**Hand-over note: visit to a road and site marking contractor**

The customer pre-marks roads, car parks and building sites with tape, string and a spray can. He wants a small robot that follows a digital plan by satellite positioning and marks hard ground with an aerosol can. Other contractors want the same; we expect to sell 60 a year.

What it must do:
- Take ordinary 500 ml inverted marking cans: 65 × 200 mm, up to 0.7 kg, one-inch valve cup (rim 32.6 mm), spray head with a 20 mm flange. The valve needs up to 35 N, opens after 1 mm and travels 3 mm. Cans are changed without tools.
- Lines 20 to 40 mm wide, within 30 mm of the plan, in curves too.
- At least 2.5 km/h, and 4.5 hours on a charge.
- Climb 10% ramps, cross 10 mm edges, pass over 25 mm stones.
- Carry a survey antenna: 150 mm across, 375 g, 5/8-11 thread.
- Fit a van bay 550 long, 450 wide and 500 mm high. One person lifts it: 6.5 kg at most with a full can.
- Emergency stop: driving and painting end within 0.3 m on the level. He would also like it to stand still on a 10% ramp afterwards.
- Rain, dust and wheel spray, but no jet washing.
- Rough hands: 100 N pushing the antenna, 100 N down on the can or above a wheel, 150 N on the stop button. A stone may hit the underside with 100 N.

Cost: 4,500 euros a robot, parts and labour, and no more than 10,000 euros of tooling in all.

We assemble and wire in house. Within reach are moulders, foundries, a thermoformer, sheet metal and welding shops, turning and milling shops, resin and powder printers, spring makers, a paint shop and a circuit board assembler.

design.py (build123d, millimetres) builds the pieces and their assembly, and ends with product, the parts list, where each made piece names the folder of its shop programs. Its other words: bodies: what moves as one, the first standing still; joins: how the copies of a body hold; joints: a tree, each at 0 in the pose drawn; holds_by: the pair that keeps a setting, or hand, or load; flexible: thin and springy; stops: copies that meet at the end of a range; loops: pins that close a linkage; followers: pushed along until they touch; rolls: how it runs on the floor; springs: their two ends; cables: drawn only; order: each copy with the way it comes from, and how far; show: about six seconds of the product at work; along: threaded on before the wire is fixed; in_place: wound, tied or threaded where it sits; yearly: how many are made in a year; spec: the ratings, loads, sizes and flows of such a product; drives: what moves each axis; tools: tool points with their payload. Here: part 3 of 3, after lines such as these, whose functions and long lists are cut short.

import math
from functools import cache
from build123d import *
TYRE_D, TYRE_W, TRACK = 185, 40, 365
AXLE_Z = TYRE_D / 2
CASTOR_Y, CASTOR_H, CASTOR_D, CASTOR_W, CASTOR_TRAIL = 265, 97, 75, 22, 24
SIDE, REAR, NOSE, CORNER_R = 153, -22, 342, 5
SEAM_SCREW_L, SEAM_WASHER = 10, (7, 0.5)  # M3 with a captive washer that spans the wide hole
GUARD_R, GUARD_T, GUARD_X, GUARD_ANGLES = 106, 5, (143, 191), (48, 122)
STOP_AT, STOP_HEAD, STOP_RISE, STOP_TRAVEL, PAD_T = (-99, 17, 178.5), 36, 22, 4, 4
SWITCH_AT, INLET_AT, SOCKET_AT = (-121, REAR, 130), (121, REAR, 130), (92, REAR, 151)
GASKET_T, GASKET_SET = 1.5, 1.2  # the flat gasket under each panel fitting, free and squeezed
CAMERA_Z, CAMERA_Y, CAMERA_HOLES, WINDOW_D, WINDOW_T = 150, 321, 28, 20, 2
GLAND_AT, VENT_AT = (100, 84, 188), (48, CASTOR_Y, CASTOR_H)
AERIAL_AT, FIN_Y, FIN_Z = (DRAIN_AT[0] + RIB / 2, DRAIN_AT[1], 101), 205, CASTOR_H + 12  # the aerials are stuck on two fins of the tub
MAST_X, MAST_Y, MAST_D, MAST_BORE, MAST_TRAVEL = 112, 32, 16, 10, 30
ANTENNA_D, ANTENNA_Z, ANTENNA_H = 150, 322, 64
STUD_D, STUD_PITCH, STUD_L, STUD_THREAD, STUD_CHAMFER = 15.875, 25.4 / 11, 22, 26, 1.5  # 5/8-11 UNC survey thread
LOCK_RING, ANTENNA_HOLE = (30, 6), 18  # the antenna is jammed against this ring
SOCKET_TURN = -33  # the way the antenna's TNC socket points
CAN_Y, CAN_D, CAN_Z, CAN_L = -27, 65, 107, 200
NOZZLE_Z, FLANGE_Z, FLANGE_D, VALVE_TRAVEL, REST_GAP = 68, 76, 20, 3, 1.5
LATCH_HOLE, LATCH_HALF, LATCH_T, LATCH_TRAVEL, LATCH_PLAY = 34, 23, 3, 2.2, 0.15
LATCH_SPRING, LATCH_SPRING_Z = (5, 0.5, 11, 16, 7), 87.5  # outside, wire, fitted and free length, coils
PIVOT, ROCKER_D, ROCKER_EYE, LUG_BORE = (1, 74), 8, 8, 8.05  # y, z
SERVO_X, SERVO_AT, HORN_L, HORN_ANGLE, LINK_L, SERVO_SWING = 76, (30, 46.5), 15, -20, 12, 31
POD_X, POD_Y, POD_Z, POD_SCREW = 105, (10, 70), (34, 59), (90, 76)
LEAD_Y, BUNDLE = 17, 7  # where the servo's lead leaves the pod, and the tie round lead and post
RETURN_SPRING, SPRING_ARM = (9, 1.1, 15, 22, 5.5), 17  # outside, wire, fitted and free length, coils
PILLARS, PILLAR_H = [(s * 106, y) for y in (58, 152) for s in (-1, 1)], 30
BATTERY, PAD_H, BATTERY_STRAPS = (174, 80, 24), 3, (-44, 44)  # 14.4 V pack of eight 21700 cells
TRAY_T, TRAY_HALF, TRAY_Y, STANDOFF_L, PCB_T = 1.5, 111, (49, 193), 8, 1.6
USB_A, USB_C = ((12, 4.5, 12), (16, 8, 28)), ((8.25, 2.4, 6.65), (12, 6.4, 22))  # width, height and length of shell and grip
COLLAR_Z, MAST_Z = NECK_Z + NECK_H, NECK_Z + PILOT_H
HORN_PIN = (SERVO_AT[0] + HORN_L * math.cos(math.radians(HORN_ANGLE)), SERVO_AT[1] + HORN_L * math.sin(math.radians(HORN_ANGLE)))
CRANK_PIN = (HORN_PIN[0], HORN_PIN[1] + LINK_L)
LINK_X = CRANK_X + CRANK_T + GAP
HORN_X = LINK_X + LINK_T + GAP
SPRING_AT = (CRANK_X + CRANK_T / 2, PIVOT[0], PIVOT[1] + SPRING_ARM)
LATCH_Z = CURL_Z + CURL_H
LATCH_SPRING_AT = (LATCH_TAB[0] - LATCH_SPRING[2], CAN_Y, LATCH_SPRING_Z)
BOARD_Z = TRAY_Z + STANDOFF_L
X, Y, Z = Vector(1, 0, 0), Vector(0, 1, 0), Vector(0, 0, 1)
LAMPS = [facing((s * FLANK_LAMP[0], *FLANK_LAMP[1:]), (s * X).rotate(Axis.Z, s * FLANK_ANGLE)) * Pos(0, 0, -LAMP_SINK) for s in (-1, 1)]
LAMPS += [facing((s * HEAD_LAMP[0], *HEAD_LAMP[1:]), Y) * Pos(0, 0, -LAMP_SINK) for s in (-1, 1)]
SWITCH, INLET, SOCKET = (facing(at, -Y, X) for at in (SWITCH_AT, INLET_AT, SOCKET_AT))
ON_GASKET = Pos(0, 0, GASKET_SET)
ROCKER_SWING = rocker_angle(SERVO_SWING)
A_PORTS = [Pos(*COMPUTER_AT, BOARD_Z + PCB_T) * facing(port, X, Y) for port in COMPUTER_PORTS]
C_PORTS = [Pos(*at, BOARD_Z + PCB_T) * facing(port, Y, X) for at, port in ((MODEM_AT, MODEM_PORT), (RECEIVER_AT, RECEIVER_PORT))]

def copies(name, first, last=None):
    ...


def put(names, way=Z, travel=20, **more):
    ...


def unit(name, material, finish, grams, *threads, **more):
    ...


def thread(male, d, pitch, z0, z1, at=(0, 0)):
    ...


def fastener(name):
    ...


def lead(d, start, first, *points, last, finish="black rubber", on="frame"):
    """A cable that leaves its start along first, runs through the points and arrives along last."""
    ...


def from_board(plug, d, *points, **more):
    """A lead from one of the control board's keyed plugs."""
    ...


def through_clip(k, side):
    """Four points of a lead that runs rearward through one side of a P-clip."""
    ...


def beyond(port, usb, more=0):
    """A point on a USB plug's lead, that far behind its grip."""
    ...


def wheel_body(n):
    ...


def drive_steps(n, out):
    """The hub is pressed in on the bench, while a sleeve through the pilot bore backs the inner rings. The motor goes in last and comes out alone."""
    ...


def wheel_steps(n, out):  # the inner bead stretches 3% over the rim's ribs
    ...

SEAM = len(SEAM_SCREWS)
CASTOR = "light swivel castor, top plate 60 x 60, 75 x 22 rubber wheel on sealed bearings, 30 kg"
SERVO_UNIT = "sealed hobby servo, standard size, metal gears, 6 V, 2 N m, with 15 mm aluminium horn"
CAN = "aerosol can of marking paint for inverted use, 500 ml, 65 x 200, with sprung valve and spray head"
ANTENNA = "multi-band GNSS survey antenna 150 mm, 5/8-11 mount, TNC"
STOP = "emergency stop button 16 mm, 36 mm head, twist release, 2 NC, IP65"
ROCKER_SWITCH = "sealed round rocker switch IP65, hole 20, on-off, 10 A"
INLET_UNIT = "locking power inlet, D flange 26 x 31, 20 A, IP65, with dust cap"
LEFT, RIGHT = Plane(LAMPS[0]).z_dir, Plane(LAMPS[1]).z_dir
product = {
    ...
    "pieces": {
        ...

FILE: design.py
        "Snap ring": unit("round wire snap ring DIN 7993 A10, on a shaft 10, wire 0.8", "spring steel", "steel", 0.12, flexible=True),
        "Castor plate": unit(CASTOR, "zinc steel", "zinc steel", 75),
        "Castor fork": unit(CASTOR, "zinc steel", "zinc steel", 95),

        "Castor wheel": unit(CASTOR, "rubber", "dark grey rubber", 70),
        "Servo case": unit(SERVO_UNIT, "aluminium", "#7a2018 paint", 59),
        "Servo horn": unit(SERVO_UNIT, "aluminium", "#7a2018 paint", 4),
        "Aerosol can": unit(CAN, "tinplate", "#77787a paint", 497),
        "Spray head": unit(CAN, "PP", "white plastic", 3),
        "Lower strap": unit("hook-and-loop strap 16 x 300, non-slip backing", "fabric", "black fabric", 4, flexible=True),
        "Upper strap": unit("hook-and-loop strap 25 x 300, non-slip backing", "fabric", "#26221c fabric", 6, flexible=True),
        "Can tie": unit("releasable cable tie 2.5 x 300, nylon", "PA66", "white plastic", 1, flexible=True),
        "Lead tie": unit("cable tie 2.5 x 100, nylon, 80 N", "PA66", "black plastic", 0.3, flexible=True),
        "P-clip": unit("nylon P-clip 8 mm, 10 wide, M4, black", "PA6", "black plastic", 0.75, flexible=True),
        "Battery strap": unit("hook-and-loop strap 12 x 300", "fabric", "black fabric", 3, flexible=True),
        "Battery": unit("lithium-ion battery pack 4S2P, 14.4 V 10 Ah, 20 A, with protection board, balancer and thermistor", "cells in shrink sleeve", "blue plastic", 620),
        "Computer": unit("single-board computer 85 x 56 with Wi-Fi and heat sink, 5 V 5 W", "FR4", "green", 55),
        "RTK receiver": unit("multi-band RTK GNSS receiver module 43 x 43, USB, 5 V 0.7 W", "FR4", "red", 15),
        "Modem": unit("4G/5G modem module 40 x 48, USB, 5 V 2 W", "FR4", "blue", 25),
        "USB-A plug": unit("USB plug, USB-A, moulded on its lead", "PVC", "black plastic", 7),
        "USB-C plug": unit("USB plug, USB-C, moulded on its lead", "PVC", "black plastic", 4),
        "Radio aerial": unit("self-adhesive cellular aerial 40 x 15", "polyimide", "black plastic", 2),
        "Camera": unit("USB board camera 33 x 33 with M12 lens, 5 V 1 W", "FR4", "black plastic", 14),
        "Lamp": unit("sealed LED panel lamp M20, white, 9 to 30 V 0.7 W", "PC", "#f4f4f0 plastic", 10, thread(True, 20, 1.5, -16, 0)),
        "Lamp nut": unit("plastic lock nut M20 x 1.5", "PA6", "black plastic", 1, thread(False, 20, 1.5, 0, 4)),
        "Antenna base": unit(ANTENNA, "aluminium", "#2c2c2e paint", 300, thread(False, STUD_D, STUD_PITCH, LOCK_RING[1], LOCK_RING[1] + ANTENNA_HOLE)),
        "Antenna lock ring": unit("knurled lock ring 5/8-11 for survey poles, 30 x 6", "aluminium", "black anodised aluminium", 8, thread(False, STUD_D, STUD_PITCH, 0, LOCK_RING[1])),
        "Antenna radome": unit(ANTENNA, "ASA", "#e2e4f0 plastic", 75),
        "Stop button body": unit(STOP, "PA6", "#e8e8e8 plastic", 11, thread(True, 16, 1, -10, 0)),
        "Stop button head": unit(STOP, "PA6", "#d81e28 plastic", 8),
        "Stop button nut": unit("plastic lock nut M16 x 1", "PA6", "grey plastic", 1, thread(False, 16, 1, 0, 4)),
        "Main switch body": unit(ROCKER_SWITCH, "PA6", "black plastic", 4),
        "Main switch rocker": unit(ROCKER_SWITCH, "PC", "black plastic", 1.6),
        "Charging inlet": unit(INLET_UNIT, "PA6", "#1f4788 plastic", 14),
        "Inlet cap": unit(INLET_UNIT, "rubber", "#1f3478 rubber", 2),
        "Tool socket": unit("circular connector M12 A, 4 pins, panel, front mount, IP67, 4 A", "PA66", "black plastic", 12, thread(True, 16, 1.5, -15, 0), thread(False, 12, 1, -5, 4)),
        "Socket nut": unit("brass lock nut M16 x 1.5", "brass", "nickel", 3, thread(False, 16, 1.5, 0, 3)),
        "Tool plug": unit("circular cable plug M12 A, 4 pins, straight, IP67, 4 A", "PA66", "black plastic", 16, thread(True, 12, 1, -8.5, 0)),
        "Gland": {"bought": "GLAND M12", "finish": "black plastic"},
        "Vent": unit("membrane vent plug M12 x 1.5, IP67", "PA6", "black plastic", 3, thread(True, 12, 1.5, -10, 0)),
        "Lock nut": unit("brass lock nut M12 x 1.5", "brass", "nickel", 2, thread(False, 12, 1.5, 0, 2.8)),
        "Pillar": unit("male-female hexagon standoff M3 x 30 + 6, 5.5 across flats, brass", "brass", "brass", 6.68, thread(True, 3, 0.5, -0.75, -6), thread(False, 3, 0.5, PILLAR_H, PILLAR_H - 6)),
        "Cross pin": unit("slotted spring pin ISO 8752 2.5 x 16, heavy duty, 4.38 kN", "stainless spring steel", "stainless steel", 0.38, flexible=True),
        "Circlip": unit("shaft circlip DIN 471 16 x 1, groove 15.2 x 1.1", "stainless spring steel", "stainless steel", 0.8, flexible=True),
        "E-clip": {"bought": "DIN6799 2.3", "finish": "stainless steel", "flexible": True},
        "Standoff M3": {"bought": "STANDOFF M3x8"},
        "Module standoff": {"bought": "STANDOFF M2.5x8"},
        "Insert M3": {"bought": "INSERT M3x5"},
        "Insert M4": {"bought": "INSERT M4x6"},
        "Insert M5": {"bought": "INSERT M5x8"},
        # The screws in hubs, housings, gearboxes and inserts, and the pillars' studs, have a thread-locking patch
        "Cover screw": unit(f"socket cap screw M3 x {SEAM_SCREW_L} with captive washer, ISO 10644, A2", "stainless steel", "stainless steel", 1.1, thread(True, 3, 0.5, 0, SEAM_WASHER[1] - SEAM_SCREW_L)),
        **{name: fastener(size) for name, size in {
            "Mudguard screw": "ISO7380 M3x10", "Chassis screw": "ISO7380 M4x8", "Motor screw": "ISO10642 M3x6",
            "Housing screw": "ISO10642 M3x8", "Cup washer": "ISO7089 M4", "Ring screw": "TAPPING 2.9x13", "Wheel screw": "ISO7380 M3x10",
            "Castor screw": "ISO7380 M5x10", "Tray screw": "ISO7380 M3x6", "Board screw": "ISO7380 M3x6", "Module screw": "ISO7380 M2.5x6",
            "Inlet screw": "TAPPING 2.9x9.5", "Camera screw": "TAPPING 2.2x6.5", "Neck screw": "ISO7380 M4x12", "Collar screw": "TAPPING 2.9x13",
            "Clamp screw": "ISO4762 M4x20", "Clamp nut": "ISO10511 M4", "Cradle screw": "ISO7380 M4x10", "Cup screw": "ISO7380 M4x20",
            "Servo screw": "TAPPING 3.5x13", "Clip screw": "TAPPING 3.5x9.5", "Pillar nut": "ISO4032 M3"}.items()},
    },
    "bodies": {
        "frame": ["Tub-1"],
        "left wheel": wheel_body(1),
        "right wheel": wheel_body(2),
        "castor fork": ["Castor fork-1"],
        "castor wheel": ["Castor wheel-1"],
        "horn": ["Servo horn-1", "Link pin-2", "E-clip-2"],  # both link pins float in their holes
        "link": ["Link-1"],
        "rocker": ["Rocker shaft-1", *copies("Fork tine", 1, 2), "Crank-1", "Link pin-1", "E-clip-1", *copies("Cross pin", 1, 3)],
        "latch": ["Latch-1"],
        "spray head": ["Spray head-1"],
        "mast": ["Mast-1", "Circlip-1", "Antenna lock ring-1", "Antenna base-1", "Antenna radome-1"],
        "stop head": ["Stop button head-1"],
        "switch rocker": ["Main switch rocker-1"],
    },
    "joins": [
        # The inserts are knurled and melted in, not pressed cold
        *[[name, "Cover-1", "press"] for name in copies("Insert M3", 1, SEAM + 4) + copies("Insert M4", 6, 7)],
        *[[name, "Tub-1", "press"] for name in copies("Insert M4", 1, 5) + copies("Insert M5", 1, 4)],
        *[[name, "Neck-1", "press"] for name in copies("Insert M4", 8, 10)],
        *[[name, "Cup-1", "press"] for name in copies("Insert M4", 11, 12)],
        *[[name, "Tray-1", "press"] for name in copies("Standoff M3", 1, 4) + copies("Module standoff", 1, 12)],
        *[[f"{a}-{n}", f"{b}-{n}", how] for n in (1, 2) for a, b, how in (("Bore circlip", "Bearing housing", "snap"), ("Snap ring", "Hub", "snap"), ("Housing seal", "Bearing housing", "glue"), ("E-clip", "Link pin", "snap"))],
        *[[name, f"Hub-{n}", "press"] for n in (1, 2) for name in copies("Bearing inner ring", 2 * n - 1, 2 * n)],
        # The USB plugs are held by the springs in their sockets
        *[[name, "Computer-1", "press"] for name in copies("USB-A plug", 1, 3)], ["USB-C plug-1", "Modem-1", "press"], ["USB-C plug-2", "RTK receiver-1", "press"],
        ["Camera window-1", "Cover-1", "glue"],
        *[[name, "Tub-1", "glue"] for name in ("Front seal-1", "Rear seal-1", *copies("Radio aerial", 1, 2))],
        *[[name, "Cradle-1", "glue"] for name in copies("Saddle liner", 1, 2)],
        # The straps are drawn tight and close by hook and loop, the ties by their ratchets
        ["Lead tie-1", "Cradle-1", "tie"],
        *[[name, held, "tie"] for name in copies("Battery strap", 1, 2) for held in ("Battery-1", "Chassis-1")],
        *[[name, held, "tie"] for name in ("Lower strap-1", "Upper strap-1", "Can tie-1") for held in ("Aerosol can-1", "Cradle-1")],
        *[[name, "Rocker shaft-1", "press"] for name in copies("Cross pin", 1, 3)], ["Cross pin-4", "Cup-1", "press"],  # each spring pin is 2.9 across before it is driven in
        ["Battery pad-1", "Chassis-1", "glue"], ["Main switch body-1", "Cover-1", "snap"], ["Circlip-1", "Mast-1", "snap"],  # circlips are set with pliers
    ],
    "joints": [
        {"name": "left wheel", "type": "hinge", "on": "frame", "moves": "left wheel", "at": [-TRACK / 2, 0, AXLE_Z], "axis": [-1, 0, 0]},
        {"name": "right wheel", "type": "hinge", "on": "frame", "moves": "right wheel", "at": [TRACK / 2, 0, AXLE_Z], "axis": [-1, 0, 0]},
        {"name": "castor swivel", "type": "hinge", "on": "frame", "moves": "castor fork", "at": [0, CASTOR_Y, CASTOR_H], "axis": [0, 0, 1]},
        {"name": "castor wheel", "type": "hinge", "on": "castor fork", "moves": "castor wheel", "at": [0, CASTOR_Y - CASTOR_TRAIL, CASTOR_D / 2], "axis": [-1, 0, 0]},
        {"name": "spray servo", "type": "hinge", "on": "frame", "moves": "horn", "at": [HORN_X, *SERVO_AT], "axis": [-1, 0, 0], "range": [0, SERVO_SWING]},
        {"name": "link", "type": "hinge", "on": "horn", "moves": "link", "at": [LINK_X, *HORN_PIN], "axis": [1, 0, 0]},
        {"name": "rocker", "type": "hinge", "on": "frame", "moves": "rocker", "at": [0, *PIVOT], "axis": [-1, 0, 0], "range": [0, ROCKER_SWING]},
        {"name": "valve", "type": "slide", "on": "frame", "moves": "spray head", "at": [0, CAN_Y, NOZZLE_Z], "axis": [0, 0, 1], "range": [0, VALVE_TRAVEL]},
        {"name": "can latch", "type": "slide", "on": "frame", "moves": "latch", "at": [0, CAN_Y, LATCH_Z], "axis": [-1, 0, 0], "range": [0, LATCH_TRAVEL]},
        # With its clamp loose the mast can also be turned, and the stop button's head turns to let go
        {"name": "mast height", "type": "slide", "on": "frame", "moves": "mast", "at": [MAST_X, MAST_Y, COLLAR_Z], "axis": [0, 0, 1], "range": [0, MAST_TRAVEL], "holds_by": ["Collar-1", "Mast-1"]},
        {"name": "stop button", "type": "slide", "on": "frame", "moves": "stop head", "at": list(STOP_AT), "axis": [0, 0, -1], "range": [0, STOP_TRAVEL], "holds_by": ["Stop button body-1", "Stop button head-1"]},
        {"name": "main switch", "type": "hinge", "on": "frame", "moves": "switch rocker", "at": list((SWITCH * ON_GASKET).position), "axis": [1, 0, 0], "range": [0, 20], "holds_by": ["Main switch body-1", "Main switch rocker-1"]},
    ],
    "stops": [{"joint": "mast height", "at": 0, "between": ["Mast-1", "Cover-1"]}, {"joint": "mast height", "at": MAST_TRAVEL, "between": ["Circlip-1", "Neck-1"]},
              *[{"joint": "rocker", "at": at, "between": ["Crank-1", "Cradle-1"]} for at in (0, ROCKER_SWING)],
              *[{"joint": "can latch", "at": at, "between": ["Latch-1", "Cross pin-4"]} for at in (0, LATCH_TRAVEL)],
              {"joint": "stop button", "at": STOP_TRAVEL, "between": ["Stop button head-1", "Stop button body-1"]}],
    "loops": [{"between": ["link", "rocker"], "at": [LINK_X, *CRANK_PIN], "axis": [1, 0, 0]}],
    "followers": [{"joint": "valve", "between": ["Spray head-1", "Fork tine-2"], "toward": -1}],
    "springs": [{"copy": "Return spring-1", "from": ["rocker", list(SPRING_AT)], "to": ["frame", list(Vector(SPRING_AT) + Y * RETURN_SPRING[2])]},
                {"copy": "Latch spring-1", "from": ["frame", list(LATCH_SPRING_AT)], "to": ["latch", list(Vector(LATCH_SPRING_AT) + X * LATCH_SPRING[2])]}],
    "rolls": {"along": [0, 1, 0], "wheels": [["left wheel", "Tyre-1"], ["right wheel", "Tyre-2"], ["castor wheel", "Castor wheel-1"]]},
    # 92 rpm on a 185 mm tyre is 3.2 km/h, and is what the gear motor gives at its rated 1 N m. It would stall at 2.6 N m, but the castor lifts
    # from 1.4 N m a wheel, so a comparator on the control board holds each motor to 2.65 A, which is 1.2 N m. The robot backs at half speed.
    # The servo lifts the tines 4.5 mm: 1.5 to reach the spray head, 3 for the valve, of which play and give take 0.7 at 35 N. That asks 0.5 N m of it.
    "drives": [
        {"joint": "left wheel", "by": ["Gear motor-1", "Motor shaft-1"], "rated": 1, "peak": 1.2, "speed": 552},
        {"joint": "right wheel", "by": ["Gear motor-2", "Motor shaft-2"], "rated": 1, "peak": 1.2, "speed": 552},
        {"joint": "spray servo", "by": ["Servo case-1", "Servo horn-1"], "rated": 0.65, "peak": 2, "speed": 375},
    ],
    "tools": [{"on": "Cup-1", "at": [0, CAN_Y, NOZZLE_Z], "payload_kg": 0.7}],
    # Rails, all on the control board:
    #   battery  14.4 V, 15 A blade fuse, with a clamp diode; the charging inlet (16.8 V, 5 A) feeds it one way only, by a Schottky diode and a 7 A fuse
    #   switched 14.4 V, 2 A, from the main switch: four lamps (0.2 A, by a transistor), the 5 V converter, the drive relay's coil and the precharge
    #   5 V, 3 A: computer (with receiver, modem and camera on USB), both wheel encoders, and the coils of the brake and servo relays
    #   3.3 V, 0.1 A, from 5 V: microcontroller, inertial sensor and the encoders' buffers
    #   drive    14.4 V, 5.3 A, from a 10 A relay that closes only once a resistor has charged the rail; the controller reads the rail and both stop contacts
    #   6 V, 3 A, from the battery rail by its own fuse: spray servo (2.6 A at stall)
    # Each wheel motor has a transistor bridge that bears its stall current, a shunt and the current limit. One six-core lead carries motor and encoder.
    # The stop button's first break contact drops the drive relay. Its second drops two relays that take the motors off their bridges and short them,
    # and one that hands the servo to a timer, which drives it shut; the 6 V rail goes off 0.6 s later. The watchdog and the main switch do the same.
    # Shorted, the motors stop the robot in about 0.15 m and let it creep at 0.1 m/s down a 10% ramp; there is no holding brake.
    # The servo's supply and pulse go by the tool socket, the plug and the tool lead. The coaxial cable's inner plug is small enough to pass the gland.
    # Each lead to the cover has a loop that lets it lift 150 mm, enough to reach its plug; the aerials stay with the tub.
    "cables": [
        from_board("battery", 5, (-100, 164, 141), (-120, 154, 128), (-120, 132, 101), (-104, 122, 87), (-BATTERY[0] / 2, 122, 87), last=X, finish="red plastic"),
        from_board("left motor", 4.5, (-72, 50, 139), (-80, 40, 126), (-84, 38, 104), (-84, 24, AXLE_Z), last=-Y),
        from_board("right motor", 4.5, (-4, 55, 140), (50, 46, 142), (80, 41, 126), (84, 38, 104), (84, 24, AXLE_Z), last=-Y),
        from_board("switch", 3.6, (-76, 215, 146), (-92, 250, 160), (-112, 225, 168), (-122, 185, 166), *through_clip(0, -1), (-123, 50, 150), (-121, 22, 132), (-121, -GASKET_SET, 130), last=-Y),
        from_board("stop", 3.8, (-62, 212, 150), (-80, 240, 168), (-102, 216, 172), (-115, 180, 168), *through_clip(0, 1), (-108, 50, 142), (-99, 30, 128), (-99, 17, STOP_AT[2] + GASKET_SET - 34), last=Z),
        from_board("charger", 3.9, (-76, 134, 150), (-30, 200, 166), (45, 232, 168), (112, 186, 164), *through_clip(1, -1), (123, 56, 150), (121, 30, 132), (121, 8 - GASKET_SET, 130), last=-Y, finish="red plastic"),
        from_board("tool", 3.6, (-18, 206, 148), (45, 236, 158), (104, 184, 166), *through_clip(1, 1), (106, 54, 154), (92, 22, 151), (92, -3 - GASKET_SET, 151), last=-Y),
        from_board("computer", 4, (2, 172, 140), (30, 122, 144), (44, 104.5, 134), (44, 104.5, BOARD_Z + PCB_T + 8.5), last=-Z),
        *[from_board("lamps", 2.5, (-38, 196, 140), (-s * 30, 204, 146), (-s * 62, 232, 146), (-s * 30, 256, 146), (s * 15, 252, 146), tuple((at * Pos(0, 0, -40)).position),
                     tuple((at * ON_GASKET * Pos(0, 0, -16)).position), last=Plane(at).z_dir) for s, at in zip((-1, 1, -1, 1), LAMPS)],
        lead(3, beyond(A_PORTS[0], USB_A), X, (141, 92, 126), (122, 170, 130), (108, 200, 134), (92, 208, 134), (80, 214, 122), beyond(C_PORTS[0], USB_C, 8), beyond(C_PORTS[0], USB_C), last=-Y),
        lead(3, beyond(A_PORTS[1], USB_A), X, (142, 92, 117), (126, 172, 122), (104, 206, 138), (60, 224, 126), (40, 214, 117), beyond(C_PORTS[1], USB_C, 8), beyond(C_PORTS[1], USB_C), last=-Y),
        lead(3, beyond(A_PORTS[2], USB_A), X, (143, 74, 134), (126, 160, 140), (70, 220, 140), (-30, 232, 128), (-40, 266, 126), (0, 290, 138), (0, CAMERA_Y - 6, CAMERA_Z - 11.5), last=Y),
        lead(1.2, (87, 126, 113.6), Z, (92, 134, 124), (104, 178, 122), (AERIAL_AT[0] + 4, AERIAL_AT[1] - 31, AERIAL_AT[2] + 7), (AERIAL_AT[0] + 1.5, AERIAL_AT[1] - 18, AERIAL_AT[2]), last=Y),
        lead(1.2, (77, 126, 113.6), Z, (66, 134, 126), (40, 196, 126), (-70, 197, 122), (-AERIAL_AT[0] - 4, AERIAL_AT[1] - 31, AERIAL_AT[2] + 7), (-AERIAL_AT[0] - 1.5, AERIAL_AT[1] - 18, AERIAL_AT[2]), last=Y),
        lead(4.5, tuple((Pos(MAST_X, MAST_Y, ANTENNA_Z + 17) * Rot(0, 0, SOCKET_TURN) * Pos(54, 0, 0)).position), X.rotate(Axis.Z, SOCKET_TURN),
             (179, -12, 309), (160, -9, 270), (112, 6, 251), (96, 40, 252), (131, 46, 272), (143, 42, 310), (130, 60, 328), (111, 72, 310), (103, 80, 270),
             *[(*GLAND_AT[:2], z) for z in (232, 212, 182, 170)], (76, 96, 154), (0, 92, 160), (-30, 130, 162), (4, 156, 160), (34, 134, 146), (36, 128, BOARD_Z + PCB_T + 9), last=-Z, on="mast"),
        lead(3.8, (SOCKET_AT[0], REAR - GASKET_SET - 48, SOCKET_AT[2]), -Y, (96, -92, 148), (112, -116, 136), (124, -92, 116), (132, -36, 70), (134, 2, 52), (POD_X + 14, LEAD_Y, SERVO_AT[1]), (POD_X + 6, LEAD_Y, SERVO_AT[1]), (POD_X - 4, LEAD_Y, SERVO_AT[1]), last=-X, finish="#c98a6a plastic"),
    ],
    "order": [
        put("Tub-1"), put(copies("Insert M4", 1, 4)), put(["Insert M4-5", *copies("Insert M5", 1, 4)], -Z, 50),
        put(["Castor plate-1", "Castor fork-1", "Castor wheel-1"], -Z, 60), put(copies("Castor screw", 1, 4), -Z, 50), put("Small gasket-1", -Z, 60), put("Vent-1", -Z, 60), put("Lock nut-1"),
        # With can, straps and spray module off, the cover lifts off between the wheels; the tray then lifts off with its boards, or the chassis with all that it carries.
        {"group": "tray", "steps": [put("Tray-1"), put(copies("Standoff M3", 1, 4) + copies("Module standoff", 1, 12), -Z),
                                    put(["Control board-1", "Computer-1", "RTK receiver-1", "Modem-1"]), put(copies("Board screw", 1, 4) + copies("Module screw", 1, 12))]},
        {"group": "chassis", "steps": [put("Chassis-1"), *drive_steps(1, -X), *drive_steps(2, X), put("Battery pad-1"), put("Battery-1", Z, 40),
                                       {"put": copies("Battery strap", 1, 2), "in_place": "tied"}, put(copies("Pillar", 1, 4)), put(copies("Pillar nut", 1, 4), -Z),
                                       put("@tray"), put(copies("Tray screw", 1, 4))]},
        put("@chassis", Z, 65), put(copies("Chassis screw", 1, 4), Z, 40), *wheel_steps(1, -X), *wheel_steps(2, X),
        put(copies("USB-A plug", 1, 3), X, 15), put(copies("USB-C plug", 1, 2), Y, 10), put("Radio aerial-1", -X), put("Radio aerial-2", X),
        put(["Front seal-1", "Rear seal-1"]), put(copies("Screw seal", 1, SEAM)),
        {"group": "tube", "steps": [put("Mast-1"), put("Circlip-1", -Z, 10)]},
        {"group": "mast", "steps": [put("Neck-1"), put(copies("Insert M4", 8, 10), -Z), put("Collar-1"), put(copies("Collar screw", 1, 2), -Z, 50), put("@tube", -Z, 165),
                                    put("Clamp screw-1", Y, 35), put("Clamp nut-1", -Y)]},
        {"group": "cover", "steps": [
            put("Cover-1"), put(copies("Insert M3", 1, SEAM), -Z), put(copies("Insert M3", SEAM + 1, SEAM + 2), -X), put(copies("Insert M3", SEAM + 3, SEAM + 4), X),
            put(copies("Insert M4", 6, 7), -Y), put("Camera window-1", Y), put("Camera-1", -Y), put(copies("Camera screw", 1, 4), -Y),
            put("Large gasket-1", LEFT), put("Large gasket-2", RIGHT), put(copies("Large gasket", 3, 4), Y),
            put(["Small gasket-2", "Middle gasket-1"]), put(["Large gasket-5", "Middle gasket-2", "Inlet gasket-1"], -Y),
            put("Lamp-1", LEFT), put("Lamp nut-1", -LEFT, 50), put("Lamp-2", RIGHT), put("Lamp nut-2", -RIGHT, 50), put(copies("Lamp", 3, 4), Y), put(copies("Lamp nut", 3, 4), -Y),
            put(copies("Screw seal", SEAM + 1, SEAM + 3)), put("@mast"), put(copies("Neck screw", 1, 3), -Z), put("Gland-1"), put("Lock nut-2", -Z),
            put(["Stop button body-1", "Stop button head-1"], Z, 40), put("Stop button nut-1", -Z, 35), put(["Main switch body-1", "Main switch rocker-1"], -Y, 30),
            put("Tool socket-1", -Y, 25), put("Socket nut-1", Y), put(["Charging inlet-1", "Inlet cap-1"], -Y, 35), put(copies("Inlet screw", 1, 2), -Y),
            put(copies("P-clip", 1, 2), -Z), put(copies("Clip screw", 1, 2), -Z),
            put("Left mudguard-1", -X), put(copies("Mudguard screw", 1, 2), -X), put("Right mudguard-1", X), put(copies("Mudguard screw", 3, 4), X)]},
        put("@cover", Z, 110), put(copies("Cover screw", 1, SEAM), -Z, 50),
        {"group": "cup", "steps": [put("Cup-1"), put(copies("Insert M4", 11, 12), Y), put("Latch spring-1", X), put("Latch-1", X, 60), put("Cross pin-4", -Z, 25)]},
        {"group": "spray module", "steps": [
            put("Cradle-1"), put(copies("Saddle liner", 1, 2), -Y), put(["Servo case-1", "Servo horn-1"], -X, 35), put(copies("Servo screw", 1, 4), -X),
            {"put": ["Lead tie-1"], "in_place": "tied"}, put("Return spring-1", -Y), put(copies("Fork tine", 1, 2), -Y), put("Crank-1", -Y, 60),
            put("Rocker shaft-1", -X, 70), put(copies("Cross pin", 1, 2), -Z), put("Cross pin-3", -Y), put("Link-1", Y), put(copies("Link pin", 1, 2), -X), put("E-clip-1", Y), put("E-clip-2", -Z),
            put("@cup", -Y, 45), put(copies("Cup washer", 1, 2), Y), put(copies("Cup screw", 1, 2), Y, 25)]},
        put("@spray module", -Y, 120), put(copies("Cradle screw", 1, 2), -Y, 30), put("Cradle screw-3", -Z), put("Tool plug-1", -Y),
        put("Antenna lock ring-1", Z, 25), put(["Antenna base-1", "Antenna radome-1"], Z, 25),
        put(["Aerosol can-1", "Spray head-1"], Z, 110, aside={"Latch-1": [-LATCH_TRAVEL, 0, 0]}),
        {"put": ["Lower strap-1", "Upper strap-1", "Can tie-1"], "in_place": "tied"},
    ],
    "show": [
        {"move": {"roll": 150}, "seconds": 0.8}, {"move": {"spray servo": SERVO_SWING}, "seconds": 0.3}, {"move": {"roll": 550}, "seconds": 1.3, "steady": True},
        {"move": {"spray servo": 0}, "seconds": 0.3}, {"move": {"roll": 750}, "seconds": 0.7, "steady": True}, {"move": {"spray servo": SERVO_SWING}, "seconds": 0.3},
        {"move": {"roll": 1150}, "seconds": 1.3, "steady": True}, {"move": {"spray servo": 0}, "seconds": 0.3}, {"move": {"roll": 1050, "castor swivel": 180}, "seconds": 1},
    ],
    "spec": {"size": [405, 435, ANTENNA_Z + ANTENNA_H], "grams": 5200 + 500, "volts": 14.4, "watts": 25, "run_hours": 4.5,
             "work": [{"drive": "spray servo", "by": "motor", "out": "valve", "travel": 2, "newtons": 35, "rated": 650}],
             "loads": [{"on": "Antenna base-1", "newtons": 100, "way": [0, 1, 0], "at": [MAST_X, MAST_Y, ANTENNA_Z + 35]},  # a hand on antenna, mudguard, can and stop button
                       {"on": "Right mudguard-1", "newtons": 100, "way": [0, 0, -1], "at": [TRACK / 2, 0, AXLE_Z + GUARD_R]},
                       {"on": "Cup-1", "newtons": 100, "way": [0, 0, -1], "at": [0, CAN_Y, CAN_Z]},
                       {"on": "Stop button body-1", "newtons": 150, "way": [0, 0, -1], "at": list(STOP_AT)},
                       {"on": "Cradle-1", "newtons": 100, "way": [0, -1, 0], "at": [POD_SCREW[0], POD_Y[1], POD_Z[0] + 4]}]},  # a stone against the servo's pod
}
